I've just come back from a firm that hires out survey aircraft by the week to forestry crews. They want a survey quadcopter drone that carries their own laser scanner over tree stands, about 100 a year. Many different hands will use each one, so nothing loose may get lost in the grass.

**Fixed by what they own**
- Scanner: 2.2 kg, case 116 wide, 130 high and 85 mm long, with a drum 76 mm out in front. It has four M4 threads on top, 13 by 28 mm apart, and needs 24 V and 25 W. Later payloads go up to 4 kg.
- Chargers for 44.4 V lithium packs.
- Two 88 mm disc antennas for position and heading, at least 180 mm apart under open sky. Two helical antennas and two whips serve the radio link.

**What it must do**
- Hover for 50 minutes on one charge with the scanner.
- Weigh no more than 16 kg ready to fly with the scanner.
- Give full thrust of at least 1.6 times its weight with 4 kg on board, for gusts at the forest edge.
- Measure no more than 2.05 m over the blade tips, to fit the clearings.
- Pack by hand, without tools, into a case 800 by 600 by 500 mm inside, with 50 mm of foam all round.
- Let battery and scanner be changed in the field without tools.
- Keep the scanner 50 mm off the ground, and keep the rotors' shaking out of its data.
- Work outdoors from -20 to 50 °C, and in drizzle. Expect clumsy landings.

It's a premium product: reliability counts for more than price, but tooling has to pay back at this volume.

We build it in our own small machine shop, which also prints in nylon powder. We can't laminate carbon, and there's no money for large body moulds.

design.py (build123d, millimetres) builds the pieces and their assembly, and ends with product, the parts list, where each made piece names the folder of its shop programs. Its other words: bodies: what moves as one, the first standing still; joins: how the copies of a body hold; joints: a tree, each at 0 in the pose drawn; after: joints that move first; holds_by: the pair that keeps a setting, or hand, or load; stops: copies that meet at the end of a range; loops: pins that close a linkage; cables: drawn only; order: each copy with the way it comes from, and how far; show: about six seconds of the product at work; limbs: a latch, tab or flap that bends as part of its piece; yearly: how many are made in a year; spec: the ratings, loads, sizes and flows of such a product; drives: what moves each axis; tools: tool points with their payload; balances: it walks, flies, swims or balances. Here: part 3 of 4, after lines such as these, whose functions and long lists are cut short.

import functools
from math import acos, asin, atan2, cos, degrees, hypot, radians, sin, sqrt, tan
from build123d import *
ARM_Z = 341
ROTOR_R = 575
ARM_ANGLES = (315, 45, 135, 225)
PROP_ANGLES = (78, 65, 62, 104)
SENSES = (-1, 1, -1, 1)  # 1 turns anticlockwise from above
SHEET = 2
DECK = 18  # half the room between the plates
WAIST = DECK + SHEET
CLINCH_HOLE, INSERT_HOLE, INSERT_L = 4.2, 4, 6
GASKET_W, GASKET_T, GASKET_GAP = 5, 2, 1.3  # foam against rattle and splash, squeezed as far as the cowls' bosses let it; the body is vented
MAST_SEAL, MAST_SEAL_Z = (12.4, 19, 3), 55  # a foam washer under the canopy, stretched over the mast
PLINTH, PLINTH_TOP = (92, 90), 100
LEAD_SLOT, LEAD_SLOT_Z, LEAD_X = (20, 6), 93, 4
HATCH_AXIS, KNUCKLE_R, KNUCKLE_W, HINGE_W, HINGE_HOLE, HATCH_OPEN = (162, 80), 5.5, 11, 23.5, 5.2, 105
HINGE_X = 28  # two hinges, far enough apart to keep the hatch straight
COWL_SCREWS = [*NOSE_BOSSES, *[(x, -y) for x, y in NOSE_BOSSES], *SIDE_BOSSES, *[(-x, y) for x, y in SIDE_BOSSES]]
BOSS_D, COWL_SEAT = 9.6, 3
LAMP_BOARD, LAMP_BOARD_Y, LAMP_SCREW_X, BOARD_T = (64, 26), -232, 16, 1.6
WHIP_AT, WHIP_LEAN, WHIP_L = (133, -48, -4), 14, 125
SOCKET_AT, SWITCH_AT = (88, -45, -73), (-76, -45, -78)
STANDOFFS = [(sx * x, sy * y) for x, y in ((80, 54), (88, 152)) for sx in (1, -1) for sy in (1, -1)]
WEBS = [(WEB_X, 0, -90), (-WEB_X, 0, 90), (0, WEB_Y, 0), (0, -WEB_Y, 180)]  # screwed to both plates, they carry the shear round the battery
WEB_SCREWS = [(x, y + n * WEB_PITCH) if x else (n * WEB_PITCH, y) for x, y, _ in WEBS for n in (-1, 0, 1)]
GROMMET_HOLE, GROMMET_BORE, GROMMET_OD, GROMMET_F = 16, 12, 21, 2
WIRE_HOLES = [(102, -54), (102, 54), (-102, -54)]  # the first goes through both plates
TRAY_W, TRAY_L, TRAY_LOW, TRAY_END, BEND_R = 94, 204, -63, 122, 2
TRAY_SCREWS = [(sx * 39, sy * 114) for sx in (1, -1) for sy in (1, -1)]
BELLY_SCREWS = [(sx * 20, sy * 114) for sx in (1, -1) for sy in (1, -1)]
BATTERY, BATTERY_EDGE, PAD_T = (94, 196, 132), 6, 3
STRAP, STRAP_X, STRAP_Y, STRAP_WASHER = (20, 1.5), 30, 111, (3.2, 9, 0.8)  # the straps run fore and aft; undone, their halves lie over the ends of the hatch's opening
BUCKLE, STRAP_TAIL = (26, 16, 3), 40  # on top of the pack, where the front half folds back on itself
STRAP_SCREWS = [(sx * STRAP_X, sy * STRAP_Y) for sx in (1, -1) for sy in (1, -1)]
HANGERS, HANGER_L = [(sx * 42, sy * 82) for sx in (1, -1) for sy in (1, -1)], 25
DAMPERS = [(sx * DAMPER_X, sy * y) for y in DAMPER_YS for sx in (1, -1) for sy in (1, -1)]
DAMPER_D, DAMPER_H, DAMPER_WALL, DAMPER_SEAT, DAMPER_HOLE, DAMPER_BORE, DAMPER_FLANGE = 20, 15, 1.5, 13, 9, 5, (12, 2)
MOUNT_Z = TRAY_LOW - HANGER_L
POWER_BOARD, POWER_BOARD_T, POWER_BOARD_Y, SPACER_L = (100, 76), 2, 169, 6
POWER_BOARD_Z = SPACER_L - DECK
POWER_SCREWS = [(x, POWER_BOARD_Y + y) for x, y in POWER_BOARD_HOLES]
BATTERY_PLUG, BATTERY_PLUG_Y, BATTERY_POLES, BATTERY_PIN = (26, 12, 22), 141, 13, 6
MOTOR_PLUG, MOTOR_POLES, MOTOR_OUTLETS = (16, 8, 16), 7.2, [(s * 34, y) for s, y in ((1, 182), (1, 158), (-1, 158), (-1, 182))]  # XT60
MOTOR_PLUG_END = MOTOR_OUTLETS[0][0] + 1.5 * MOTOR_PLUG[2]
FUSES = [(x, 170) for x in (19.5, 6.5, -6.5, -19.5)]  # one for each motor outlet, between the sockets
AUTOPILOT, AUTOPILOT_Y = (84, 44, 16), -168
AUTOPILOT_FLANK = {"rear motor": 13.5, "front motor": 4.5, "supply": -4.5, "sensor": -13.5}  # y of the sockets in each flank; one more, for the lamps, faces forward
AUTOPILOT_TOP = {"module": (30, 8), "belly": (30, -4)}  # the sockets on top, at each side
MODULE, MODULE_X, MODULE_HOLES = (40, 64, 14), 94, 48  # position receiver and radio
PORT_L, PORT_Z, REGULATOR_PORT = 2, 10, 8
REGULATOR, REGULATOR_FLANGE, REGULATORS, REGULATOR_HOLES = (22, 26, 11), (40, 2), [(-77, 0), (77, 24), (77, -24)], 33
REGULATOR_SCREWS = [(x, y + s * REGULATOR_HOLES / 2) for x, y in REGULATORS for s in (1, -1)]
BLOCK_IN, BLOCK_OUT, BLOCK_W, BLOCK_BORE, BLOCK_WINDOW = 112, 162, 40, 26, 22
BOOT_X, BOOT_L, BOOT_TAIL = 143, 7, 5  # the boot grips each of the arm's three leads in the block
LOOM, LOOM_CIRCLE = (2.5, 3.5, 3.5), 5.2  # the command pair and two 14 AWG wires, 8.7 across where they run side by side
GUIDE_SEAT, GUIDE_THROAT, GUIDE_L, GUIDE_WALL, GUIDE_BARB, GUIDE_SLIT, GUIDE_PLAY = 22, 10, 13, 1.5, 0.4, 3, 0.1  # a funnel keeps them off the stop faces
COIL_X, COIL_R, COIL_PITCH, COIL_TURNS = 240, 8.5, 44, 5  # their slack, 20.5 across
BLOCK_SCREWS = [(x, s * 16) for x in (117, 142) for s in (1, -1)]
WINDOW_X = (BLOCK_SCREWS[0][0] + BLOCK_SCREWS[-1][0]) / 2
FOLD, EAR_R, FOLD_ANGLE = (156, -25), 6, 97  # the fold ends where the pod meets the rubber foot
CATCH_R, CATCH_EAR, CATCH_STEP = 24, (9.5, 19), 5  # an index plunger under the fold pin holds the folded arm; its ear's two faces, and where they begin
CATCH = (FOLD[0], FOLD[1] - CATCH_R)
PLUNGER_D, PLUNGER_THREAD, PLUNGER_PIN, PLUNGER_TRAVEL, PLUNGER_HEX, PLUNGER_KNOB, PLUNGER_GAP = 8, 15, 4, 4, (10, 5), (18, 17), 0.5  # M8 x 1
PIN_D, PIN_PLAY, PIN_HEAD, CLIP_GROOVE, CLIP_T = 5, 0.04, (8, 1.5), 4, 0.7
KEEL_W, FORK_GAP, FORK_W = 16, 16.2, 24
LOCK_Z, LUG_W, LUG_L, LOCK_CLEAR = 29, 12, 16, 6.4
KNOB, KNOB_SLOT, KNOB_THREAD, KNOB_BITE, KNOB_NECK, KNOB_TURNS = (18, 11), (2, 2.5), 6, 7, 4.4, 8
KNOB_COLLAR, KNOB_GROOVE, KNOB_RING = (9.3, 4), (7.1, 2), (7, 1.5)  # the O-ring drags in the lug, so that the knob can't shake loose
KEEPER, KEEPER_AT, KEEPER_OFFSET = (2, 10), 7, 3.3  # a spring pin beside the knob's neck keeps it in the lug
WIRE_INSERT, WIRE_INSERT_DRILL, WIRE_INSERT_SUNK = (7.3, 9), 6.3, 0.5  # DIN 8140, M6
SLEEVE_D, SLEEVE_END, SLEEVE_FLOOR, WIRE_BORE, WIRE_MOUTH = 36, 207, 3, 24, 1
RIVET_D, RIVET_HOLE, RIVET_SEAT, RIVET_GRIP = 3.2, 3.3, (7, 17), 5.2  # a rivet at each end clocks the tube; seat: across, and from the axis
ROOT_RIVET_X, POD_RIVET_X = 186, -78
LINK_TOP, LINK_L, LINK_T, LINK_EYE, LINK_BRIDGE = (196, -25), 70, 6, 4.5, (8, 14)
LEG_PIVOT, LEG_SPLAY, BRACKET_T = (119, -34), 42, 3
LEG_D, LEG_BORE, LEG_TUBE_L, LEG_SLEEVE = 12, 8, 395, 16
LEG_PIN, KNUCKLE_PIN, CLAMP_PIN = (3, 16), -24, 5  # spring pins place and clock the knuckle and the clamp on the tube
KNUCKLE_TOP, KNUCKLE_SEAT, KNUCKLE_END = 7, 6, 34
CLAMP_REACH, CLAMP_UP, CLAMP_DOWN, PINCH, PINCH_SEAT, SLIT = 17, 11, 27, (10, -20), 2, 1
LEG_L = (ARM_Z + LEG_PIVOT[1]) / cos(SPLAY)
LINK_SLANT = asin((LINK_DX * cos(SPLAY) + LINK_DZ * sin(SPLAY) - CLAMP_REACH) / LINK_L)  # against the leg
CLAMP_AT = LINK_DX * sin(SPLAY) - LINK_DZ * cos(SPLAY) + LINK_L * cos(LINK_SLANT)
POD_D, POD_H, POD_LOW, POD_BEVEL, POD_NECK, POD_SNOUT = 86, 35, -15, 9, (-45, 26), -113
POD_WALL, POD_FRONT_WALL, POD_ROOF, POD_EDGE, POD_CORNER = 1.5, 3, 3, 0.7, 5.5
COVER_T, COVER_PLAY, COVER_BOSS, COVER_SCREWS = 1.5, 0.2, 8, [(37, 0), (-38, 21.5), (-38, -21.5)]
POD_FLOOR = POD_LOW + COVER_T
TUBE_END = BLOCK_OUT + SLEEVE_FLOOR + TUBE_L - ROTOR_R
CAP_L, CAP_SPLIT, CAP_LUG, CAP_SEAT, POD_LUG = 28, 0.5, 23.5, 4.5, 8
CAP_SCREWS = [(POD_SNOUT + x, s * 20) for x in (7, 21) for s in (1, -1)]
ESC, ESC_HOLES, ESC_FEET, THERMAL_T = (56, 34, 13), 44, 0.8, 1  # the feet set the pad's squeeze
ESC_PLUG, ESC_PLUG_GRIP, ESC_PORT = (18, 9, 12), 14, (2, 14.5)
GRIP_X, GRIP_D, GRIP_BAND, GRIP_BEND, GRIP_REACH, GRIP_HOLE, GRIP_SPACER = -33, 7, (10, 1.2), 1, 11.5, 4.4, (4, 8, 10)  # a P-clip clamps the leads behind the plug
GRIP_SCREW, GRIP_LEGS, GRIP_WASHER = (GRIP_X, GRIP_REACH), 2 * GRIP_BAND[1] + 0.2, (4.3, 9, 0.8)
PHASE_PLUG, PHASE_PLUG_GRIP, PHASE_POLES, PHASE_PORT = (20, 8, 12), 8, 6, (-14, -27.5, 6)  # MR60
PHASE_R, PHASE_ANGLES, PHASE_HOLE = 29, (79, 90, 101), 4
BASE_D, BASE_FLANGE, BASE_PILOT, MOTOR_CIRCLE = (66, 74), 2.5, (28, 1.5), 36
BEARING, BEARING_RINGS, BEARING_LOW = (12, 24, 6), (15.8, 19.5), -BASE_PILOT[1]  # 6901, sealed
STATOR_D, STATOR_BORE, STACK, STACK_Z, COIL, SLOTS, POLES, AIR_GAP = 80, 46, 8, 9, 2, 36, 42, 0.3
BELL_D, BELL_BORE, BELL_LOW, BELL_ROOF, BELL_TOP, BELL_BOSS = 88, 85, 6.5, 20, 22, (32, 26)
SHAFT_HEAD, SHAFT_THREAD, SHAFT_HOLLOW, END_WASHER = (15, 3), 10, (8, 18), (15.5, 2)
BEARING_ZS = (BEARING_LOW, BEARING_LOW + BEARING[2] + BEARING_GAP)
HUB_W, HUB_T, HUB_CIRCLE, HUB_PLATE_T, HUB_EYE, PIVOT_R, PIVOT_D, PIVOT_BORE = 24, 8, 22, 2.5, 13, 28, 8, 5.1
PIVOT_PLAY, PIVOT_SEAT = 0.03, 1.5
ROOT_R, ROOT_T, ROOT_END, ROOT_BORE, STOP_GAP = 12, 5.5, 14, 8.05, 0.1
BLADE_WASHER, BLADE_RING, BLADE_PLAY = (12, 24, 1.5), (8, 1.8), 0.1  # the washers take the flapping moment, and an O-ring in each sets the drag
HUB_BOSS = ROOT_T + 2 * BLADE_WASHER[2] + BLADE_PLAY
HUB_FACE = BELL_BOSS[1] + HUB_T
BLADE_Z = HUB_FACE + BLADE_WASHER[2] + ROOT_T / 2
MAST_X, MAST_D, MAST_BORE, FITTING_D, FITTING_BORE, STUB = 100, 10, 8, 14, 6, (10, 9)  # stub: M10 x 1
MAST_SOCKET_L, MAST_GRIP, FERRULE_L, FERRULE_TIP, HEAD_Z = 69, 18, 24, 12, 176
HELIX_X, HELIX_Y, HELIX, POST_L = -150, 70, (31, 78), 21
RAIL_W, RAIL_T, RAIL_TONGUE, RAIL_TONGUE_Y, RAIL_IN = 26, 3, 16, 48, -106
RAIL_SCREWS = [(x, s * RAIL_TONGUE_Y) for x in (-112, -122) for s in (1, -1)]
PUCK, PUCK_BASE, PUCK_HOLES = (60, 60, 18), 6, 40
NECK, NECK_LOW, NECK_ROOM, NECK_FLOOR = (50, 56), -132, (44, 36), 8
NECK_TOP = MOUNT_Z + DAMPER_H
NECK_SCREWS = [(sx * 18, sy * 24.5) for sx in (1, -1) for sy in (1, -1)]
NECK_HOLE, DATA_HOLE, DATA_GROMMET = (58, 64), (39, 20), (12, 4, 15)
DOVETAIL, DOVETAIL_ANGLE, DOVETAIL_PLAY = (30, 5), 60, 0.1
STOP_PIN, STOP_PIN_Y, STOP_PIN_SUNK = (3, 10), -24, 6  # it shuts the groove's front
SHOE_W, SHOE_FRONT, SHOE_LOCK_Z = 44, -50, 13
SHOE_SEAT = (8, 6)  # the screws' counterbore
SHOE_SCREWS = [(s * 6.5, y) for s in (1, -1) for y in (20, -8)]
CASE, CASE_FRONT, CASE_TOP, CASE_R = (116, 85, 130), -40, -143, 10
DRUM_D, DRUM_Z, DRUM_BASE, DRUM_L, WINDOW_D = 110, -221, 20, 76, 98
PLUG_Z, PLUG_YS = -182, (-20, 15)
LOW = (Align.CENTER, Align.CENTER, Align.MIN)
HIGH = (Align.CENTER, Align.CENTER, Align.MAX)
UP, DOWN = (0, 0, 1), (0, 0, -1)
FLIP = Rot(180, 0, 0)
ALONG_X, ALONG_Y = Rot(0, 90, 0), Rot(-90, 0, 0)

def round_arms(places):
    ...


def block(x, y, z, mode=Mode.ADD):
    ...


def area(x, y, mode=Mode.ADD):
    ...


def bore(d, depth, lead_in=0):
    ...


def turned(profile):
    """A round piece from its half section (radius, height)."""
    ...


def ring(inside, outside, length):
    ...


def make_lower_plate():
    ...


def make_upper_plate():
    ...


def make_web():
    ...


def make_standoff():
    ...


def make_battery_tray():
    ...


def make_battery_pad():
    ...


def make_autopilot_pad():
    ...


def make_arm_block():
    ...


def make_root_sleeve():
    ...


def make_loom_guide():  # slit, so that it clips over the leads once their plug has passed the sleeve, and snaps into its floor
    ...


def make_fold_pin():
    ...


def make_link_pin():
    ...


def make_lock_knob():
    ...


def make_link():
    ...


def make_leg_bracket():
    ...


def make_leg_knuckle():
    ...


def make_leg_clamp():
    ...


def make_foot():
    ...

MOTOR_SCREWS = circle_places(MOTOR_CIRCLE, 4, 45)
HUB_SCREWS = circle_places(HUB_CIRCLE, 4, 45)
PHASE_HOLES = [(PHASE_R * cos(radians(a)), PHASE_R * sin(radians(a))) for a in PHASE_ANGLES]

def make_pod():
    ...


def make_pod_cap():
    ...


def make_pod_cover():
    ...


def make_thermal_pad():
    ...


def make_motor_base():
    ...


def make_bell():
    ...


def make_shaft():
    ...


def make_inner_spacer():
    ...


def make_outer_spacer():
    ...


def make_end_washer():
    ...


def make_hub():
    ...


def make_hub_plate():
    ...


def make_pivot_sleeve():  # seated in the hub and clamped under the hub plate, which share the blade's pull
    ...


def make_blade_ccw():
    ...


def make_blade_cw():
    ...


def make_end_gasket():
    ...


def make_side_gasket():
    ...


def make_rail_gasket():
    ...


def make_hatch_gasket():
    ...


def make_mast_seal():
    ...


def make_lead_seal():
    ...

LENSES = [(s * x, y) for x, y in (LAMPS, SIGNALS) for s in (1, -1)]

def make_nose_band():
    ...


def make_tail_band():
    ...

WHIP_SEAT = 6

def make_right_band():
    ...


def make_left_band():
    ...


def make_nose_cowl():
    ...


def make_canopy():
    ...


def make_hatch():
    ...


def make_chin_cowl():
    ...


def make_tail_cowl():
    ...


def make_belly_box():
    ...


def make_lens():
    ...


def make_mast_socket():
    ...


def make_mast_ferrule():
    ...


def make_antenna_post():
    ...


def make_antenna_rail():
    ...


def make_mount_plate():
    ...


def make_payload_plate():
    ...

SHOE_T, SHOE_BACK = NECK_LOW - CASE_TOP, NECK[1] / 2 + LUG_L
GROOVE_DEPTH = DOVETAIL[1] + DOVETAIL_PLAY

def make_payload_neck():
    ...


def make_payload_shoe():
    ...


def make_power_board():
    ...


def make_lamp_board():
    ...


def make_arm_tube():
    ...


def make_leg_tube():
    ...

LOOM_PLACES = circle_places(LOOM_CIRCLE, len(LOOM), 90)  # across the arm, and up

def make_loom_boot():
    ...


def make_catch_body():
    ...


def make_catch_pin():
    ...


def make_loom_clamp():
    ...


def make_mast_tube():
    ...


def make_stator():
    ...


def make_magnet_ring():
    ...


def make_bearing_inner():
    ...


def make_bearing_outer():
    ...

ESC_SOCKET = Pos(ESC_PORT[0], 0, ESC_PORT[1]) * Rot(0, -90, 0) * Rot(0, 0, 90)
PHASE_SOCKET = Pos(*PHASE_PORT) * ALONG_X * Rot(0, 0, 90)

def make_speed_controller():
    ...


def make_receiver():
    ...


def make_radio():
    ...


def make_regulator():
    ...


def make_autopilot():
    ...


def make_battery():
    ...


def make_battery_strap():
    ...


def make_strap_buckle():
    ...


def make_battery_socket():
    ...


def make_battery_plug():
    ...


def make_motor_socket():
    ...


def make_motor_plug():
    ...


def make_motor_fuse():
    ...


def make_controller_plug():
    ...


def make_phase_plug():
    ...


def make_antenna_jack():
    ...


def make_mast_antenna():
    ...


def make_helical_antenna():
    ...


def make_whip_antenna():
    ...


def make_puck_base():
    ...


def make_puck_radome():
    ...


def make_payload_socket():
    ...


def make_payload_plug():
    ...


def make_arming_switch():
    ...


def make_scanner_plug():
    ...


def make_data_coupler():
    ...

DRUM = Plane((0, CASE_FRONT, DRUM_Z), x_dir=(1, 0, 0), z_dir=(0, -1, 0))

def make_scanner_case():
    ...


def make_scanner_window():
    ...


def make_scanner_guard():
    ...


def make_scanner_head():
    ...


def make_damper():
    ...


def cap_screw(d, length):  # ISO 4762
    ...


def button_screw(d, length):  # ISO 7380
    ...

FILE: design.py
def make_tapping_screw():
    return turned([(0, -9.5), (0.3, -9.5), (1.45, -7.2), (1.45, 0), (2.75, 0), (2.75, 1.4), (1.8, 2.4), (0, 2.4)])


def make_blade_washer():
    return ring(*BLADE_WASHER)


def o_ring(inside, cord):
    with BuildPart() as piece:
        Torus((inside + cord) / 2, cord / 2)
    return piece.part


def spring_pin(d, length):  # ISO 8752
    with BuildPart() as pin:
        Cylinder(d / 2, length)
        chamfer(pin.edges().filter_by(GeomType.CIRCLE), 0.2 * d, 0.1 * d)
        Cylinder(0.3 * d, length, mode=Mode.SUBTRACT)
        block((-0.06 * d, 0.06 * d), (-d, 0), (-length, length), Mode.SUBTRACT)
    return pin.part


def make_stop_pin():  # ISO 2338
    with BuildPart() as pin:
        Cylinder(STOP_PIN[0] / 2, STOP_PIN[1], align=LOW)
        chamfer(pin.edges().filter_by(GeomType.CIRCLE), 0.3)
    return pin.part


def make_rivet():  # as set, with its mandrel
    r, back = RIVET_D / 2, -RIVET_GRIP
    return turned([(0, 0.4), (1, 0.4), (1, 1.3), (2.1, 1.1), (3.35, 0.45), (3.35, 0), (r, 0), (r, back), (2.3, back - 0.3), (2.3, back - 1.5), (r, back - 3.2), (1, back - 4.4), (0, back - 4.4)])


def make_wire_insert():
    return ring(KNOB_THREAD, *WIRE_INSERT)


def thin_nut(d, flats, high):  # ISO 4035
    with BuildPart() as nut:
        with BuildSketch():
            RegularPolygon(flats / 2, 6, major_radius=False)
            Circle(d / 2, mode=Mode.SUBTRACT)
        extrude(amount=high)
    return nut.part


def make_clip():  # DIN 6799
    with BuildPart() as clip:
        with BuildSketch():
            Circle(4.5)
            Circle(CLIP_GROOVE / 2, mode=Mode.SUBTRACT)
            area((0, 5), (-1.67, 1.67), Mode.SUBTRACT)
        extrude(amount=CLIP_T)
    return clip.part


def make_clinch_nut():
    return turned([(1.5, -0.9), (CLINCH_HOLE / 2, -0.9), (CLINCH_HOLE / 2, 0), (3.15, 0), (3.15, 1.5), (1.5, 1.5)])


def make_insert():
    return turned([(1.5, 0), (1.5, -INSERT_L), (INSERT_HOLE / 2, -INSERT_L), (INSERT_HOLE / 2, 0)])


def grommet(hole, inside, outside):
    """For a panel whose upper face lies on z = 0."""
    with BuildPart() as piece:
        with Locations((0, 0, GROMMET_F / 2), (0, 0, -SHEET - GROMMET_F / 2)):
            Cylinder(outside / 2, GROMMET_F)
        fillet(piece.edges(), 0.4 * GROMMET_F)
        Cylinder(hole / 2, SHEET, align=HIGH)
        with Locations((0, 0, GROMMET_F)):
            bore(inside, SHEET + 2 * GROMMET_F)
        fillet(piece.edges().filter_by(GeomType.CIRCLE).filter_by(lambda e: abs(e.radius - inside / 2) < 0.01), 0.2 * GROMMET_F)
    return piece.part


def make_coax_sleeve():
    return ring(FITTING_BORE / 2, FITTING_BORE, STUB[1])


def make_lead_sleeve():
    return ring(PHASE_HOLE - 1.2, PHASE_HOLE, POD_ROOF + BASE_FLANGE + 1)


# ---------------------------------------------------------------- places

BODY = Pos(0, 0, ARM_Z)
ARMS = [BODY * Rot(0, 0, a) for a in ARM_ANGLES]
PODS = [arm * Pos(ROTOR_R, 0, 0) for arm in ARMS]
MOTORS = [pod * Pos(0, 0, POD_H / 2) for pod in PODS]
ROTORS = [motor * Rot(0, 0, p - a) for motor, p, a in zip(MOTORS, PROP_ANGLES, ARM_ANGLES)]
PIVOTS = [rotor * Rot(0, 0, turn) * Pos(PIVOT_R, 0, BLADE_Z) for rotor in ROTORS for turn in (0, 180)]
LEGS = [arm * Pos(LEG_PIVOT[0], 0, LEG_PIVOT[1]) * Rot(0, -LEG_SPLAY, 0) for arm in ARMS]
LINKS = [arm * Pos(LINK_TOP[0], 0, LINK_TOP[1]) * Rot(0, degrees(LINK_SLANT) - LEG_SPLAY, 0) for arm in ARMS]
CLAMPS = [leg * Pos(0, 0, -CLAMP_AT) for leg in LEGS]
FOLD_PINS = [arm * Pos(FOLD[0], BLOCK_W / 2, FOLD[1]) * ALONG_Y for arm in ARMS]
CATCHES = [arm * Pos(CATCH[0], 0, CATCH[1]) * Rot(-90 * s, 0, 0) * Pos(0, 0, KEEL_W / 2 + PLUNGER_GAP + PLUNGER_THREAD) for arm, s in zip(ARMS, (1, -1, 1, -1))]
LINK_PINS = [at * Pos(0, FORK_W / 2, 0) * ALONG_Y for leg, link in zip(LEGS, LINKS) for at in (leg, link, link * Pos(0, 0, -LINK_L))]
LINK_PINS += [BODY * Pos(s * (HINGE_X + HINGE_W / 2), *HATCH_AXIS) * Rot(0, 90 * s, 0) * Rot(0, 0, 90 * s) for s in (1, -1)]  # two more hinge the hatch
KNOBS = [arm * Pos(BLOCK_OUT + LUG_L, 0, LOCK_Z) * ALONG_X for arm in ARMS] + [BODY * Pos(0, SHOE_BACK, NECK_LOW + SHOE_LOCK_Z) * ALONG_Y * Rot(0, 0, 90)]  # the fifth locks the payload
MASTS = [BODY * Pos(s * MAST_X, 0, 0) for s in (1, -1)]
POSTS = [BODY * Pos(HELIX_X, s * HELIX_Y, WAIST + RAIL_T) for s in (-1, 1)]
WHIPS = [BODY * Pos(s * WHIP_AT[0], *WHIP_AT[1:]) * Rot(0, 0, 90 - 90 * s) for s in (1, -1)]
SCANNER = BODY * DRUM.offset(DRUM_BASE).location
COUPLER = BODY * Pos(96, 20, -147) * Rot(0, 117, 0)
BATTERY_Z = TRAY_LOW + SHEET + PAD_T
SOCKET_Z = POWER_BOARD_Z + POWER_BOARD_T
COVERS = [pod * Pos(0, 0, POD_FLOOR) for pod in PODS]
OUTLETS = [BODY * Pos(x, y, SOCKET_Z + MOTOR_PLUG[1] / 2) * Rot(0, 0, 0 if x > 0 else 180) * ALONG_X * Rot(0, 0, 90) for x, y in MOTOR_OUTLETS]


def each(places, piece, shift=Location()):
    return [place * shift * piece for place in places]


def on(frames, places, z, turn=Location()):
    return [frame * Pos(x, y, z) * turn for frame in frames for x, y in places]


def pair(x, y):
    return [(x, y), (-x, -y)]


if __name__ == "__main__":
    m3x8, m3x12, clinch, clip = button_screw(3, 8), cap_screw(3, 12), make_clinch_nut(), make_clip()
    module_screws = [(sx * MODULE_X, sy * MODULE_HOLES / 2) for sx in (1, -1) for sy in (1, -1)]
    plate_screws = [*round_arms(BLOCK_SCREWS), *STANDOFFS, *WEB_SCREWS]
    assembly = Compound(children=[
        BODY * Pos(0, 0, -WAIST) * make_lower_plate(),  # Lower plate-1
        BODY * Pos(0, 0, DECK) * make_upper_plate(),  # Upper plate-1
        *each([BODY * Pos(x, y, 0) * Rot(0, 0, turn) for x, y, turn in WEBS], make_web()),  # Web
        *each(on([BODY], WIRE_HOLES, -DECK) + on([BODY], WIRE_HOLES[:1], WAIST), grommet(GROMMET_HOLE, GROMMET_BORE, GROMMET_OD)),  # Plate grommet

        *each(on([BODY], STANDOFFS, 0), make_standoff()),  # Standoff
        *each(on([BODY], plate_screws, WAIST), m3x8),  # Upper plate screw, thread lock
        *each(on([BODY], [*STANDOFFS, *TRAY_SCREWS, *module_screws, *WEB_SCREWS], -WAIST, FLIP), m3x8),  # Lower plate screw, thread lock
        BODY * make_battery_tray(),  # Battery tray-1
        *each(on([BODY], [*TRAY_SCREWS, *BELLY_SCREWS], SHEET - DECK) + on([BODY], [*RAIL_SCREWS, *REGULATOR_SCREWS, *STRAP_SCREWS], DECK, FLIP), clinch),  # Clinch nut
        BODY * Pos(0, 0, TRAY_LOW + SHEET) * make_battery_pad(),  # Battery pad-1
        BODY * Pos(0, 0, BATTERY_Z) * make_battery(),  # Battery-1
        *each(on([BODY], pair(STRAP_X, 0), WAIST), make_battery_strap()),  # Battery strap
        *each(on([BODY], pair(STRAP_X, 0), BATTERY_Z + BATTERY[2] + STRAP[1]), make_strap_buckle(), Pos(0, BUCKLE[1] / 2, 0)),  # Strap buckle
        *each(on([BODY], STRAP_SCREWS, WAIST + STRAP[1]), ring(*STRAP_WASHER)),  # Strap washer
        *each(on([BODY], STRAP_SCREWS, WAIST + STRAP[1] + STRAP_WASHER[2]), button_screw(3, 6)),  # Strap screw, thread lock
        BODY * Pos(0, POWER_BOARD_Y, POWER_BOARD_Z) * make_power_board(),  # Power board-1
        *each(on([BODY], POWER_SCREWS, -DECK), ring(3.2, 6, SPACER_L)),  # Board spacer
        *each(on([BODY], POWER_SCREWS, -WAIST, FLIP), cap_screw(3, 16)),  # Board screw
        *each(on([BODY], POWER_SCREWS, SOCKET_Z), thin_nut(3, 5.5, 4)),  # Board nut
        BODY * Pos(0, BATTERY_PLUG_Y, SOCKET_Z) * make_battery_socket(),  # Battery socket-1
        BODY * Pos(0, BATTERY_PLUG_Y, SOCKET_Z + BATTERY_PLUG[2]) * make_battery_plug(),  # Battery plug-1
        *each(OUTLETS, make_motor_socket()),  # Motor socket
        *each(on([BODY], FUSES, SOCKET_Z), make_motor_fuse()),  # Motor fuse
        *each(OUTLETS, make_motor_plug(), Pos(0, 0, MOTOR_PLUG[2])),  # Motor plug
        BODY * Pos(0, AUTOPILOT_Y, -DECK) * make_autopilot_pad(),  # Damping pad-1
        BODY * Pos(0, AUTOPILOT_Y, PAD_T - DECK) * make_autopilot(),  # Flight controller-1
        BODY * Pos(MODULE_X, 0, -DECK) * make_receiver(),  # Position receiver-1
        BODY * Pos(-MODULE_X, 0, -DECK) * make_radio(),  # Radio-1
        *each(on([BODY], REGULATORS[:2], WAIST), make_regulator()),  # Avionics regulator
        *each(on([BODY], REGULATORS[2:], WAIST), make_regulator()),  # Payload regulator
        *each(on([BODY], REGULATOR_SCREWS, WAIST + REGULATOR_FLANGE[1]), m3x8),  # Regulator screw, thread lock
        *each(ARMS, make_arm_block()),  # Arm block
        *each(ARMS, make_loom_boot(), Pos(BOOT_X, 0, 0) * ALONG_X),  # Loom boot
        *each(ARMS, make_leg_bracket()),  # Leg bracket
        *each(on(ARMS, BLOCK_SCREWS, -WAIST - BRACKET_T, FLIP), m3x12),  # Bracket screw, thread lock
        *each(ARMS, make_root_sleeve()),  # Root sleeve
        *each(ARMS, make_loom_guide(), Pos(BLOCK_OUT, 0, 0) * ALONG_X),  # Loom guide
        *each(ARMS, make_arm_tube(), Pos(BLOCK_OUT + SLEEVE_FLOOR, 0, 0) * ALONG_X),  # Arm tube
        *each(ARMS, make_rivet(), Pos(ROOT_RIVET_X, RIVET_SEAT[1], 0) * ALONG_Y),  # Root rivet
        *each(KNOBS, make_lock_knob()),  # Lock knob
        *each(KNOBS, o_ring(*KNOB_RING), Pos(0, 0, -KNOB_COLLAR[1] / 2)),  # Knob O-ring
        *each(KNOBS, spring_pin(*KEEPER), Pos(KEEPER_OFFSET, 0, -KEEPER_AT) * ALONG_Y),  # Keeper pin
        *each(KNOBS, make_wire_insert(), Pos(0, 0, -LUG_L - WIRE_INSERT_SUNK - WIRE_INSERT[1])),  # Thread insert
        *each(CATCHES, make_catch_body()),  # Catch body
        *each(CATCHES, make_catch_pin()),  # Catch pin
        *each(CATCHES, thin_nut(PLUNGER_D, 13, 4), Pos(0, 0, CATCH_EAR[1] - KEEL_W / 2 - PLUNGER_GAP - PLUNGER_THREAD)),  # Catch nut
        *each(FOLD_PINS, make_fold_pin()),  # Fold pin
        *each(LINK_PINS, make_link_pin()),  # Link pin
        *each(FOLD_PINS, clip, Pos(0, 0, -BLOCK_W - 0.125 - CLIP_T) * Rot(0, 0, -90)),  # Fold clip
        *each(LINK_PINS, clip, Pos(0, 0, -FORK_W - 0.125 - CLIP_T) * Rot(0, 0, -90)),  # Link clip
        *each(LINKS, make_link()),  # Link
        *each(LEGS, make_leg_knuckle()),  # Leg knuckle
        *each(LEGS, make_leg_tube(), Pos(0, 0, -KNUCKLE_SEAT - LEG_TUBE_L)),  # Leg tube
        *each(CLAMPS, make_leg_clamp()),  # Leg clamp
        *each(each(LEGS, Pos(0, 0, KNUCKLE_PIN)) + each(CLAMPS, Pos(0, 0, CLAMP_PIN)), spring_pin(*LEG_PIN), ALONG_Y),  # Leg pin
        *each(CLAMPS, m3x12, Pos(PINCH[0], LEG_SLEEVE / 2 - PINCH_SEAT, PINCH[1]) * ALONG_Y),  # Pinch screw, thread lock
        *each(LEGS, make_foot(), Pos(0, 0, -LEG_L)),  # Foot
        *each(PODS, make_pod()),  # Pod
        *each(PODS, make_pod_cap()),  # Pod cap
        *each(on(PODS, CAP_SCREWS, CAP_SEAT), m3x12),  # Cap screw, thread lock
        *each(PODS, make_rivet(), Pos(POD_RIVET_X, 0, RIVET_SEAT[1])),  # Pod rivet
        *each(PODS, make_pod_cover(), Pos(0, 0, POD_LOW)),  # Pod cover
        *each(on(PODS, [*COVER_SCREWS, *pair(ESC_HOLES / 2, 0)], POD_LOW, FLIP), m3x8),  # Cover screw, thread lock
        *each(COVERS, make_thermal_pad()),  # Thermal pad
        *each(COVERS, make_speed_controller()),  # Speed controller
        *each(COVERS, make_controller_plug(), ESC_SOCKET * Pos(0, 0, ESC_PLUG[2])),  # Controller plug
        *each(COVERS, make_phase_plug(), PHASE_SOCKET * Pos(0, 0, PHASE_PLUG[2])),  # Phase plug
        *each(on(COVERS, [GRIP_SCREW], 0), ring(*GRIP_SPACER)),  # Clamp spacer
        *each(on(COVERS, [GRIP_SCREW], -COVER_T, FLIP), button_screw(4, 6)),  # Spacer screw, thread lock
        *each(COVERS, make_loom_clamp(), Pos(GRIP_X, 0, GRIP_SPACER[2]) * Rot(0, 0, 90)),  # Loom clamp
        *each(on(COVERS, [GRIP_SCREW], GRIP_SPACER[2] + GRIP_LEGS), ring(*GRIP_WASHER)),  # Clamp washer
        *each(on(COVERS, [GRIP_SCREW], GRIP_SPACER[2] + GRIP_LEGS + GRIP_WASHER[2]), button_screw(4, 8)),  # Clamp screw, thread lock
        *each(MOTORS, make_motor_base()),  # Motor base
        *each(on(MOTORS, MOTOR_SCREWS, -POD_ROOF, FLIP), cap_screw(4, 10)),  # Motor screw, thread lock
        *each(on(MOTORS, PHASE_HOLES, -POD_ROOF - 0.5), make_lead_sleeve()),  # Lead sleeve
        *each(MOTORS, make_stator()),  # Stator
        *each([m * Pos(0, 0, z) for m in MOTORS for z in BEARING_ZS], make_bearing_outer()),  # Bearing outer ring
        *each([m * Pos(0, 0, z) for m in MOTORS for z in BEARING_ZS], make_bearing_inner()),  # Bearing inner ring
        *each(MOTORS, make_outer_spacer(), Pos(0, 0, BEARING_LOW + BEARING[2])),  # Outer spacer
        *each([m * Pos(0, 0, z + BEARING[2]) for m in MOTORS for z in BEARING_ZS], make_inner_spacer()),  # Inner spacer
        *each(ROTORS, make_bell()),  # Bell
        *each(ROTORS, make_magnet_ring()),  # Magnet ring
        *each(ROTORS, make_shaft()),  # Shaft
        *each(ROTORS, make_end_washer(), Pos(0, 0, BEARING_LOW - END_WASHER[1])),  # End washer
        *each(ROTORS, button_screw(5, 10), Pos(0, 0, BEARING_LOW - END_WASHER[1]) * FLIP),  # End screw, thread lock
        *each(ROTORS, make_hub(), Pos(0, 0, BELL_BOSS[1])),  # Hub
        *each(ROTORS, make_hub_plate(), Pos(0, 0, HUB_FACE + HUB_BOSS)),  # Hub plate
        *each(on(ROTORS, HUB_SCREWS, HUB_FACE + HUB_BOSS + HUB_PLATE_T), button_screw(3, 25)),  # Hub screw, thread lock
        *each(PIVOTS, make_pivot_sleeve(), Pos(0, 0, HUB_FACE - PIVOT_SEAT - BLADE_Z)),  # Pivot sleeve
        *each(PIVOTS, button_screw(5, 20), Pos(0, 0, HUB_FACE + HUB_BOSS + HUB_PLATE_T - BLADE_Z)),  # Blade screw, thread lock
        *each([p * Pos(0, 0, z) for p in PIVOTS for z in (HUB_FACE - BLADE_Z, ROOT_T / 2)], make_blade_washer()),  # Blade washer
        *each([p * Pos(0, 0, s * (ROOT_T + BLADE_WASHER[2]) / 2) for p in PIVOTS for s in (-1, 1)], o_ring(*BLADE_RING)),  # Blade O-ring
        *each([p for k, p in enumerate(PIVOTS) if SENSES[k // 2] < 0], make_blade_cw()),  # Propeller blade CW
        *each([p for k, p in enumerate(PIVOTS) if SENSES[k // 2] > 0], make_blade_ccw()),  # Propeller blade CCW
        BODY * make_nose_band(),  # Nose band-1
        BODY * make_tail_band(),  # Tail band-1
        BODY * make_right_band(),  # Right band-1
        BODY * make_left_band(),  # Left band-1
        *each([BODY * Pos(0, 0, z) * Rot(0, 0, turn) for z in (WAIST, -WAIST - GASKET_T) for turn in (0, 180)], make_end_gasket()),  # End gasket
        *each([BODY * Pos(0, 0, WAIST), *[BODY * Pos(0, 0, -WAIST - GASKET_T) * Rot(0, 0, turn) for turn in (0, 180)]], make_side_gasket()),  # Side gasket
        BODY * Pos(0, 0, WAIST) * make_rail_gasket(),  # Rail gasket-1
        *each(on([BODY], LENSES[:2], 0, Rot(90, 0, 0)), make_lens()),  # Lamp lens
        *each(on([BODY], LENSES[2:], 0, Rot(90, 0, 0)), make_lens()),  # Signal lens
        BODY * Pos(0, LAMP_BOARD_Y + BOARD_T, 0) * Rot(90, 0, 0) * make_lamp_board(),  # Lamp board-1
        *each(on([BODY], [(s * LAMP_SCREW_X, LAMP_BOARD_Y + BOARD_T) for s in (1, -1)], 0, ALONG_Y), make_tapping_screw()),  # Lamp screw
        BODY * make_nose_cowl(),  # Nose cowl-1
        BODY * make_canopy(),  # Canopy-1
        *each(MASTS, make_mast_seal(), Pos(0, 0, MAST_SEAL_Z - MAST_SEAL[2])),  # Mast seal
        BODY * make_hatch_gasket(),  # Hatch gasket-1
        BODY * make_hatch(),  # Hatch-1
        BODY * Pos(0, -PLINTH[1] / 2, LEAD_SLOT_Z) * ALONG_Y * make_lead_seal(),  # Lead seal-1
        BODY * make_chin_cowl(),  # Chin cowl-1
        BODY * make_tail_cowl(),  # Tail cowl-1
        *each(on([BODY], COWL_SCREWS, WAIST, FLIP), make_insert()),  # Cowl insert
        *each(on([BODY], COWL_SCREWS, -WAIST - COWL_SEAT, FLIP), cap_screw(3, 50)),  # Cowl screw, thread lock
        BODY * make_belly_box(),  # Belly box-1
        *each(on([BODY], BELLY_SCREWS, -WAIST - 4, FLIP), m3x12),  # Belly screw, thread lock
        BODY * Pos(0, 0, PLINTH_TOP) * make_puck_base(),  # Compass base-1
        BODY * Pos(0, 0, PLINTH_TOP) * make_puck_radome(),  # Compass radome-1
        *each(on([BODY], pair(PUCK_HOLES / 2, 0), PLINTH_TOP - 2, FLIP), m3x8),  # Compass screw
        *each(MASTS, make_mast_socket(), Pos(0, 0, WAIST)),  # Mast socket
        *each(MASTS, make_mast_tube(), Pos(0, 0, WAIST + MAST_SOCKET_L - MAST_GRIP)),  # Mast tube
        *each(MASTS, make_mast_ferrule(), Pos(0, 0, HEAD_Z) * FLIP),  # Mast ferrule
        *each(each(MASTS, Pos(0, 0, HEAD_Z)) + each(POSTS, Pos(0, 0, POST_L)), make_antenna_jack()),  # Antenna jack
        *each(MASTS, make_mast_antenna(), Pos(0, 0, HEAD_Z)),  # Mast antenna
        *each([m * Pos(0, 0, DECK) * FLIP for m in MASTS] + [p * Pos(0, 0, -RAIL_T) * FLIP for p in POSTS], thin_nut(10, 16, 5)),  # Fitting nut
        BODY * Pos(0, 0, WAIST) * make_antenna_rail(),  # Antenna rail-1
        *each(on([BODY], RAIL_SCREWS, WAIST + RAIL_T), m3x8),  # Rail screw, thread lock
        *each(POSTS, make_antenna_post()),  # Antenna post
        *each([m * Pos(0, 0, WAIST) for m in MASTS] + POSTS, make_coax_sleeve(), Pos(0, 0, -STUB[1] - 1)),  # Coax sleeve
        *each(POSTS, make_helical_antenna(), Pos(0, 0, POST_L)),  # Helical antenna
        *each(WHIPS, make_whip_antenna()),  # Whip antenna
        *each([w * Pos(-WHIP_SEAT, 0, 0) * Rot(0, -90, 0) for w in WHIPS] + [BODY * Pos(*SWITCH_AT) * Pos(0, 0, SHEET)], thin_nut(6, 10, 3)),  # Bulkhead nut
        BODY * Pos(*SWITCH_AT) * make_arming_switch(),  # Arming switch-1
        BODY * Pos(*SOCKET_AT) * make_payload_socket(),  # Payload socket-1
        BODY * Pos(*SOCKET_AT) * Pos(0, 0, SHEET) * thin_nut(12, 18, 6),  # Socket nut-1
        BODY * Pos(*SOCKET_AT) * make_payload_plug(),  # Payload plug-1
        *each(on([BODY], HANGERS, MOUNT_Z), ring(3, 6, HANGER_L)),  # Hanger
        *each(on([BODY], HANGERS, TRAY_LOW + SHEET) + on([BODY], HANGERS, MOUNT_Z - SHEET, FLIP), m3x8),  # Hanger screw, thread lock
        BODY * Pos(0, 0, MOUNT_Z - SHEET) * make_mount_plate(),  # Mount plate-1
        BODY * Pos(*DATA_HOLE, MOUNT_Z) * grommet(*DATA_GROMMET),  # Mount grommet-1
        *each(on([BODY], DAMPERS, MOUNT_Z + DAMPER_H / 2), make_damper()),  # Damper ball
        BODY * Pos(0, 0, NECK_TOP) * make_payload_plate(),  # Payload plate-1
        BODY * Pos(0, 0, NECK_LOW) * make_payload_neck(),  # Payload neck-1
        BODY * Pos(0, STOP_PIN_Y, NECK_LOW + GROOVE_DEPTH + STOP_PIN_SUNK - STOP_PIN[1]) * make_stop_pin(),  # Stop pin-1
        *each(on([BODY], NECK_SCREWS, NECK_TOP + SHEET), m3x8),  # Neck screw, thread lock
        BODY * Pos(0, 0, NECK_LOW) * make_payload_shoe(),  # Payload shoe-1
        *each(on([BODY], SHOE_SCREWS, NECK_LOW + DOVETAIL[1] - SHOE_SEAT[1]), cap_screw(4, 16)),  # Shoe screw, thread lock
        BODY * make_scanner_case(),  # Scanner case-1
        SCANNER * make_scanner_window(),  # Scanner window-1
        SCANNER * make_scanner_guard(),  # Scanner guard-1
        SCANNER * make_scanner_head(),  # Scanner head-1
        BODY * Pos(CASE[0] / 2, PLUG_YS[0], PLUG_Z) * ALONG_X * make_scanner_plug(),  # Scanner supply plug-1
        BODY * Pos(CASE[0] / 2, PLUG_YS[1], PLUG_Z) * ALONG_X * make_scanner_plug(),  # Scanner data plug-1
        COUPLER * make_data_coupler(),  # Data coupler-1
    ])

# ---------------------------------------------------------------- product

FOUR = range(1, 5)
ALU, BLACK, WHITE, CARBON = "aluminium 6061-T6", "black anodised", "#eef1f4 paint", "#1c2228 plastic"
SCANNER_UNIT = "laser scanner unit with spindle motor, encoder and inertial sensor, 32 channels, 24 V 25 W"
MOTOR_UNIT = "frameless brushless outrunner motor 8008, 36 slots, 42 poles, 100 KV, 44.4 V, 1300 W, sensorless"
PUCK_UNIT = "compass and position puck, 5 V"
STRAP_UNIT = "two-part hook-and-loop battery strap 20 mm, with a buckle and an eyelet in each end"
CATCH_UNIT = "index plunger M8x1, pin 4, travel 4, with rest position"
BLADE_UNIT = "carbon folding propeller blade 28 x 9.2, {}, foam core, metal bush 8, 4500 rpm, from a weighed and balanced pair"
TUBE_UNIT = "roll-wrapped carbon tube {}, glass outer ply, ground to h9, {}"  # the glass keeps the carbon off the aluminium


def point(frame, *p):
    return list((frame * Pos(*p)).position)


def way(frame, *v):
    return list((frame * Pos(*v)).position - frame.position)


def named(name, first, last=None):
    return [f"{name}-{n}" for n in range(first, (last or first) + 1)]


def of(k, *names):
    """The copies that belong to arm k; a pair gives how many each arm has."""
    return [c for n in names for name, count in [n if isinstance(n, tuple) else (n, 1)] for c in named(name, (k - 1) * count + 1, k * count)]


def blade_copy(k, j):
    return f"Propeller blade {'CCW' if SENSES[k - 1] > 0 else 'CW'}-{2 * SENSES[:k - 1].count(SENSES[k - 1]) + j}"


def made(folder, material=ALU, finish=BLACK, **more):
    return {"folder": folder, "material": material, "finish": finish, **more}


def bought(name, material, finish, grams, **more):
    return {"bought": name, "material": material, "finish": finish, "grams": grams, **more}


def standard(name, finish="blackened steel"):
    return {"bought": name, "finish": finish}


def thread(d, pitch, start, end, male=False):
    return {"male": male, "d": d, "pitch": pitch, "from": list(start), "to": list(end)}


def tapped_under(places, d=3, pitch=0.5, depth=7):
    return [thread(d, pitch, (x, y, 0), (x, y, depth)) for x, y in places]


def put(copies, direction=UP, travel=60):
    return {"put": [copies] if isinstance(copies, str) else copies, "from": list(direction), "travel": travel}


def group(name, first, *steps):
    return {"group": name, "steps": [{"put": [first]}, *steps]}


def run(d, finish, *stations):
    """A cable through (body, frame, point) or (body, frame, point, heading) stations."""
    points = [Vector(point(s[1], *s[2])) for s in stations]
    lean = lambda a, b: (points[min(b, len(points) - 1)] - points[max(a, 0)]).normalized() if a >= 0 and b < len(points) else Vector()
    heads = [Vector(way(s[1], *s[3])) if len(s) > 3 else lean(i - 1, i) + lean(i, i + 1) for i, s in enumerate(stations)]
    return {"d": d, "finish": finish, "through": [[s[0], list(p), list(h.normalized())] for s, p, h in zip(stations, points, heads)]}


def inside(*stations, sx=1, sy=1):
    """Stations on the frame; sx and sy mirror them."""
    return [("frame", BODY, *[(sx * x, sy * y, z) for x, y, z in (s if isinstance(s[0], tuple) else [s])]) for s in stations]


def knob_steps(k):
    knob = KNOBS[k - 1]
    return [group(f"knob {k}", f"Lock knob-{k}", put(f"Knob O-ring-{k}", way(knob, 0, 0, -1), 30)), put(f"@knob {k}", way(knob, 0, 0, 1), 35), put(f"Keeper pin-{k}", way(knob, 0, 1, 0), 20)]


def arm_steps(k):
    arm, leg, link = ARMS[k - 1], LEGS[k - 1], LINKS[k - 1]
    out, inward, across, down_leg = way(arm, 1, 0, 0), way(arm, -1, 0, 0), way(arm, 0, 1, 0), way(leg, 0, 0, -1)
    one = lambda name: f"{name}-{k}"
    outer, inner, spacers = of(k, ("Bearing outer ring", 2)), of(k, ("Bearing inner ring", 2)), of(k, ("Inner spacer", 2))
    pins, clips, screws = of(k, ("Link pin", 3)), of(k, ("Link clip", 3)), of(k, ("Cover screw, thread lock", 5))
    return [
        group(f"bell {k}", one("Bell"), put(one("Magnet ring"), DOWN), put(one("Shaft")), put(spacers[1], DOWN)),
        group(f"motor {k}", one("Motor base"), put([outer[1], inner[1]], DOWN), put([spacers[0], one("Outer spacer")], DOWN), put([outer[0], inner[0]], DOWN),
              put(one("Stator")), put(f"@bell {k}"), put(one("End washer"), DOWN), put(one("End screw, thread lock"), DOWN)),
        group(f"pod {k}", one("Pod"), put(f"@motor {k}"), put(of(k, ("Motor screw, thread lock", 4)), DOWN), put(of(k, ("Lead sleeve", 3)), DOWN)),
        group(f"arm {k}", one("Root sleeve"), put(one("Loom guide"), inward, 20), put(one("Arm tube"), out), put(one("Root rivet"), across, 20),
              put(f"@pod {k}", out, 80), put(one("Pod rivet"), UP, 20), put(one("Pod cap")), put(of(k, ("Cap screw, thread lock", 4)))),
        put(one("Thread insert"), out, 15), put(f"@arm {k}", out), put(one("Fold pin"), across, 48), put(one("Fold clip"), DOWN, 15), *knob_steps(k),
        group(f"controller {k}", one("Pod cover"), put(one("Thermal pad")), put(one("Speed controller")), put(screws[3:], DOWN), put(one("Clamp spacer")), put(one("Spacer screw, thread lock"), DOWN),
              put(one("Controller plug"), inward, 20), put(one("Loom clamp")), put(one("Clamp washer")), put(one("Clamp screw, thread lock")), put(one("Phase plug"), out, 20)),
        put(f"@controller {k}", DOWN), put(screws[:3], DOWN),  # both plugs are mated with the cover held under the pod: the coil and the phase leads' loop reach that far
        group(f"leg {k}", one("Leg knuckle"), put(one("Leg tube"), down_leg), put(one("Leg clamp"), down_leg, 340), put([one("Leg pin"), f"Leg pin-{k + 4}"], across, 25),
              put(one("Pinch screw, thread lock"), across, 20), put(one("Foot"), down_leg)),
        put(f"@leg {k}", down_leg), put(pins[0], across, 32), put(clips[0], down_leg, 15),
        put(one("Link"), out, 40), put(pins[1:], across, 32), put(clips[1:], way(link, 0, 0, -1), 15),
    ]


def catch_steps(k):
    catch = CATCHES[k - 1]
    return [{"group": f"catch {k}", "steps": [{"put": of(k, "Catch body", "Catch pin")}, put(f"Catch nut-{k}", way(catch, 0, 0, -1), 25)]}, put(f"@catch {k}", way(catch, 0, 0, 1), 25)]


def propeller_steps(k):  # the rotor is balanced with putty in the bell, first bare and then with its propeller
    washers, rings = of(k, ("Blade washer", 4)), of(k, ("Blade O-ring", 4))
    return [group(f"propeller {k}", f"Hub-{k}", put(of(k, ("Pivot sleeve", 2))), put(rings[::2]), put(washers[::2]), put([blade_copy(k, 1), blade_copy(k, 2)]),
                  put(rings[1::2]), put(washers[1::2]), put(f"Hub plate-{k}"), put(of(k, ("Blade screw, thread lock", 2)))),
            put(f"@propeller {k}"), put(of(k, ("Hub screw, thread lock", 4)))]


def arm_joints(k):
    arm, across = ARMS[k - 1], way(ARMS[k - 1], 0, 1, 0)
    turns = 360 * KNOB_TURNS
    return [
        {"name": f"rotor {k}", "type": "hinge", "on": f"arm {k}", "moves": f"rotor {k}", "at": point(MOTORS[k - 1], 0, 0, BEARING[2]), "axis": [0, 0, SENSES[k - 1]]},
        *[{"name": f"blade {k}{'ab'[j - 1]}", "type": "hinge", "on": f"rotor {k}", "moves": f"blade {k}{'ab'[j - 1]}", "at": point(PIVOTS[2 * k + j - 3], 0, 0, 0), "axis": UP,
           "range": [-90, 90], "holds_by": [f"Blade O-ring-{4 * k + 2 * j - 4}", blade_copy(k, j)]} for j in (1, 2)],
        {"name": f"lock {k}", "type": "screw", "on": f"arm {k}", "moves": f"knob {k}", "at": point(KNOBS[k - 1], 0, 0, 0), "axis": way(arm, 1, 0, 0), "pitch": 1, "range": [0, turns]},
        {"name": f"catch {k}", "type": "slide", "on": "frame", "moves": f"catch {k}", "at": point(CATCHES[k - 1], 0, 0, 0), "axis": way(CATCHES[k - 1], 0, 0, 1), "range": [0, PLUNGER_TRAVEL],
         "holds_by": of(k, "Catch pin", "Catch body")},
        {"name": f"fold {k}", "type": "hinge", "on": "frame", "moves": f"arm {k}", "at": point(arm, FOLD[0], 0, FOLD[1]), "axis": across, "range": [0, FOLD_ANGLE],
         "after": {f"lock {k}": turns, f"catch {k}": PLUNGER_TRAVEL}, "lifted": True, "holds_by": of(k, "Catch pin", "Root sleeve")},  # spread, the knob clamps it
        {"name": f"leg {k}", "type": "hinge", "on": "frame", "moves": f"leg {k}", "at": point(LEGS[k - 1], 0, 0, 0), "axis": across},
        {"name": f"link {k}", "type": "hinge", "on": f"arm {k}", "moves": f"link {k}", "at": point(LINKS[k - 1], 0, 0, 0), "axis": across},
    ]


def arm_bodies(k):
    pins, clips = of(k, ("Link pin", 3)), of(k, ("Link clip", 3))
    return {
        f"arm {k}": of(k, "Root sleeve", "Loom guide", "Keeper pin", "Arm tube", "Root rivet", "Pod", "Pod rivet", "Pod cap", ("Cap screw, thread lock", 4), "Pod cover",
                       ("Cover screw, thread lock", 5), "Thermal pad", "Speed controller", "Controller plug", "Phase plug", "Clamp spacer", "Spacer screw, thread lock", "Loom clamp", "Clamp washer", "Clamp screw, thread lock",
                       "Motor base", ("Motor screw, thread lock", 4), ("Lead sleeve", 3), "Stator", ("Bearing outer ring", 2), "Outer spacer"),
        f"rotor {k}": of(k, "Bell", "Magnet ring", "Shaft", ("Bearing inner ring", 2), ("Inner spacer", 2), "End washer", "End screw, thread lock", "Hub", "Hub plate",
                         ("Hub screw, thread lock", 4), ("Pivot sleeve", 2), ("Blade screw, thread lock", 2), ("Blade washer", 4), ("Blade O-ring", 4)),
        f"blade {k}a": [blade_copy(k, 1)], f"blade {k}b": [blade_copy(k, 2)], f"knob {k}": of(k, "Lock knob", "Knob O-ring"), f"catch {k}": of(k, "Catch pin"),
        f"leg {k}": [*of(k, "Leg knuckle", "Leg tube", "Leg clamp", "Leg pin", "Pinch screw, thread lock", "Foot"), f"Leg pin-{k + 4}"],
        f"link {k}": [f"Link-{k}", *pins[1:], *clips[1:]],
    }


def arm_joins(k):
    pairs = [("Arm tube", "Root sleeve", "glue"), ("Arm tube", "Pod", "clamp"), ("Arm tube", "Pod cap", "clamp"), ("Stator", "Motor base", "glue"), ("Magnet ring", "Bell", "glue"), ("Shaft", "Bell", "press"),
             ("Leg tube", "Leg knuckle", "glue"), ("Leg tube", "Leg clamp", "clamp"), ("Foot", "Leg tube", "glue"), ("Leg pin", "Leg knuckle", "press"),
             ("Keeper pin", "Root sleeve", "press"), ("Loom boot", "Arm block", "glue"), ("Loom guide", "Root sleeve", "snap"), ("Controller plug", "Speed controller", "snap"), ("Phase plug", "Speed controller", "press")]
    return [*[[f"{a}-{k}", f"{b}-{k}", how] for a, b, how in pairs], [f"Leg pin-{k + 4}", f"Leg clamp-{k}", "press"], *[[c, f"Motor base-{k}", "press"] for c in of(k, ("Bearing outer ring", 2))],
            *[[c, f"Motor base-{k}", "glue"] for c in of(k, ("Lead sleeve", 3))], [f"Motor socket-{k}", "Power board-1", "solder"], [f"Motor fuse-{k}", "Power board-1", "solder"], [f"Motor plug-{k}", f"Motor socket-{k}", "press"]]


def slack(across, up):
    """One of the three leads, which are wound together and heat-set as a coil. Of its 100 mm of spare length the fold takes 44 at most, and the coil draws them back."""
    def at(t):
        swell = sin(radians(90 * max(0, min(1, t, COIL_TURNS - t)))) ** 2
        r, turn = LOOM_CIRCLE / 2 + swell * (COIL_R - LOOM_CIRCLE / 2), atan2(up, across) + radians(360 * t)
        return Vector(COIL_X + COIL_PITCH * t, r * cos(turn), r * sin(turn))

    return [(tuple(at(n / 8)), tuple(at(n / 8 + 0.001) - at(n / 8 - 0.001))) for n in range(8 * COIL_TURNS + 1)]

def autopilot_port(name, s):
    """A socket on the flight controller's right side, and the heading out of it (1) or into it (-1)."""
    if name in AUTOPILOT_FLANK:
        return (AUTOPILOT[0] / 2 + PORT_L, AUTOPILOT_Y + AUTOPILOT_FLANK[name], PAD_T + AUTOPILOT[2] / 2 - DECK), (s, 0, 0)
    x, y = AUTOPILOT_TOP[name]
    return (x, AUTOPILOT_Y + y, PAD_T + AUTOPILOT[2] + PORT_L - DECK), (0, 0, s)


def arm_cables(k):
    arm, pod, motor, body = ARMS[k - 1], PODS[k - 1], MOTORS[k - 1], f"arm {k}"
    sx, rear, out = (1, 1, -1, -1)[k - 1], k in (2, 3), (1, 0, 0)
    hand = sx if rear else -sx
    by_window = lambda z: [("frame", arm, (WINDOW_X - 4, hand * 24, z), (0, -hand, 0))]
    by_end = lambda z: [("frame", arm, (BLOCK_IN + 4, 0, z), out)]

    def to_controller(n):
        """Lead n from the boot, across the fold and down the tube, through the clamp to its plug."""
        (across, up), d = LOOM_PLACES[n], LOOM[n]
        squeeze, centre = (GRIP_D - d) / 2, POD_FLOOR + GRIP_SPACER[2] + GRIP_BAND[1] + GRIP_D / 2
        y, z = (squeeze if across > 0 else -squeeze, centre) if n else (0, centre + squeeze)
        return [*[("frame", arm, (x, across, up), out) for x in (BOOT_X, BOOT_X + BOOT_L + BOOT_TAIL)], (body, arm, (BLOCK_OUT + GUIDE_L, across, up), out),
                *[(body, arm, *station) for station in slack(across, up)], (body, pod, (TUBE_END - 10, across, up), out),
                *[(body, pod, (x, y, z), out) for x in (GRIP_X - GRIP_BAND[0] / 2, ESC_PORT[0] - ESC_PLUG[2] - ESC_PLUG_GRIP)]]

    x, y, z = MOTOR_PLUG_END, MOTOR_OUTLETS[k - 1][1], SOCKET_Z + MOTOR_PLUG[1] / 2
    cables = []
    for n, side, finish in ((1, sx, "red plastic"), (2, -sx, "black plastic")):
        lane, start = 2 * side - 3, ((x, y + side * MOTOR_POLES / 2, z), out)
        if rear:
            path = inside(start, ((x + 16 + side, y - 17 + 2 * side, lane), (0, -1, 0)), ((67, 118, lane), (0, -1, 0)), sx=sx) + by_window(lane)
        else:
            low = lane - 8
            path = inside(start, ((x + 21 + 2 * side, y - 26, low), (0, -1, 0)), ((70, 136, low), (-0.6, -1, 0)), ((58, 96, low), (0, -1, 0)), ((65, 56, low), (0, -1, 0)),
                          ((65, -48, low), (0, -1, 0)), sx=sx) + by_end(lane)
        cables.append(run(LOOM[n], finish, *path, *to_controller(n)))
    path = inside(autopilot_port("rear motor", 1), ((59, -128, 5), (0, 1, 0)), ((58, -96, 5), (0, 1, 0)), ((65, -56, 5), (0, 1, 0)), ((65, 48, 5), (0, 1, 0)), sx=sx) + by_end(4) if rear \
        else inside(autopilot_port("front motor", 1), ((63, -134, 2), (0, 1, 0)), sx=sx) + by_window(4)
    cables.append(run(LOOM[0], "white plastic", *path, *to_controller(0)))
    for n, (px, py) in enumerate(PHASE_HOLES):  # the stator's leads lie round the controller in a loop of 90, which lets the cover come down
        pole = (PHASE_PORT[0] + PHASE_PLUG[2] + PHASE_PLUG_GRIP, PHASE_PORT[1] + (n - 1) * PHASE_POLES, POD_FLOOR + PHASE_PORT[2])
        cables.append(run(2.5, "black silicone", (body, pod, pole, out), (body, pod, (30.5 - 3.5 * n, 0, 5.5), (0, 1, 0)), (body, pod, (px + 10 + n, py - 1 - n, 4 - 2.5 * n), (-1, 0.3, 0)),
                          (body, motor, (px, py, -POD_ROOF - 0.5), UP), (body, motor, (px, py, STACK_Z - COIL), UP)))
    return cables
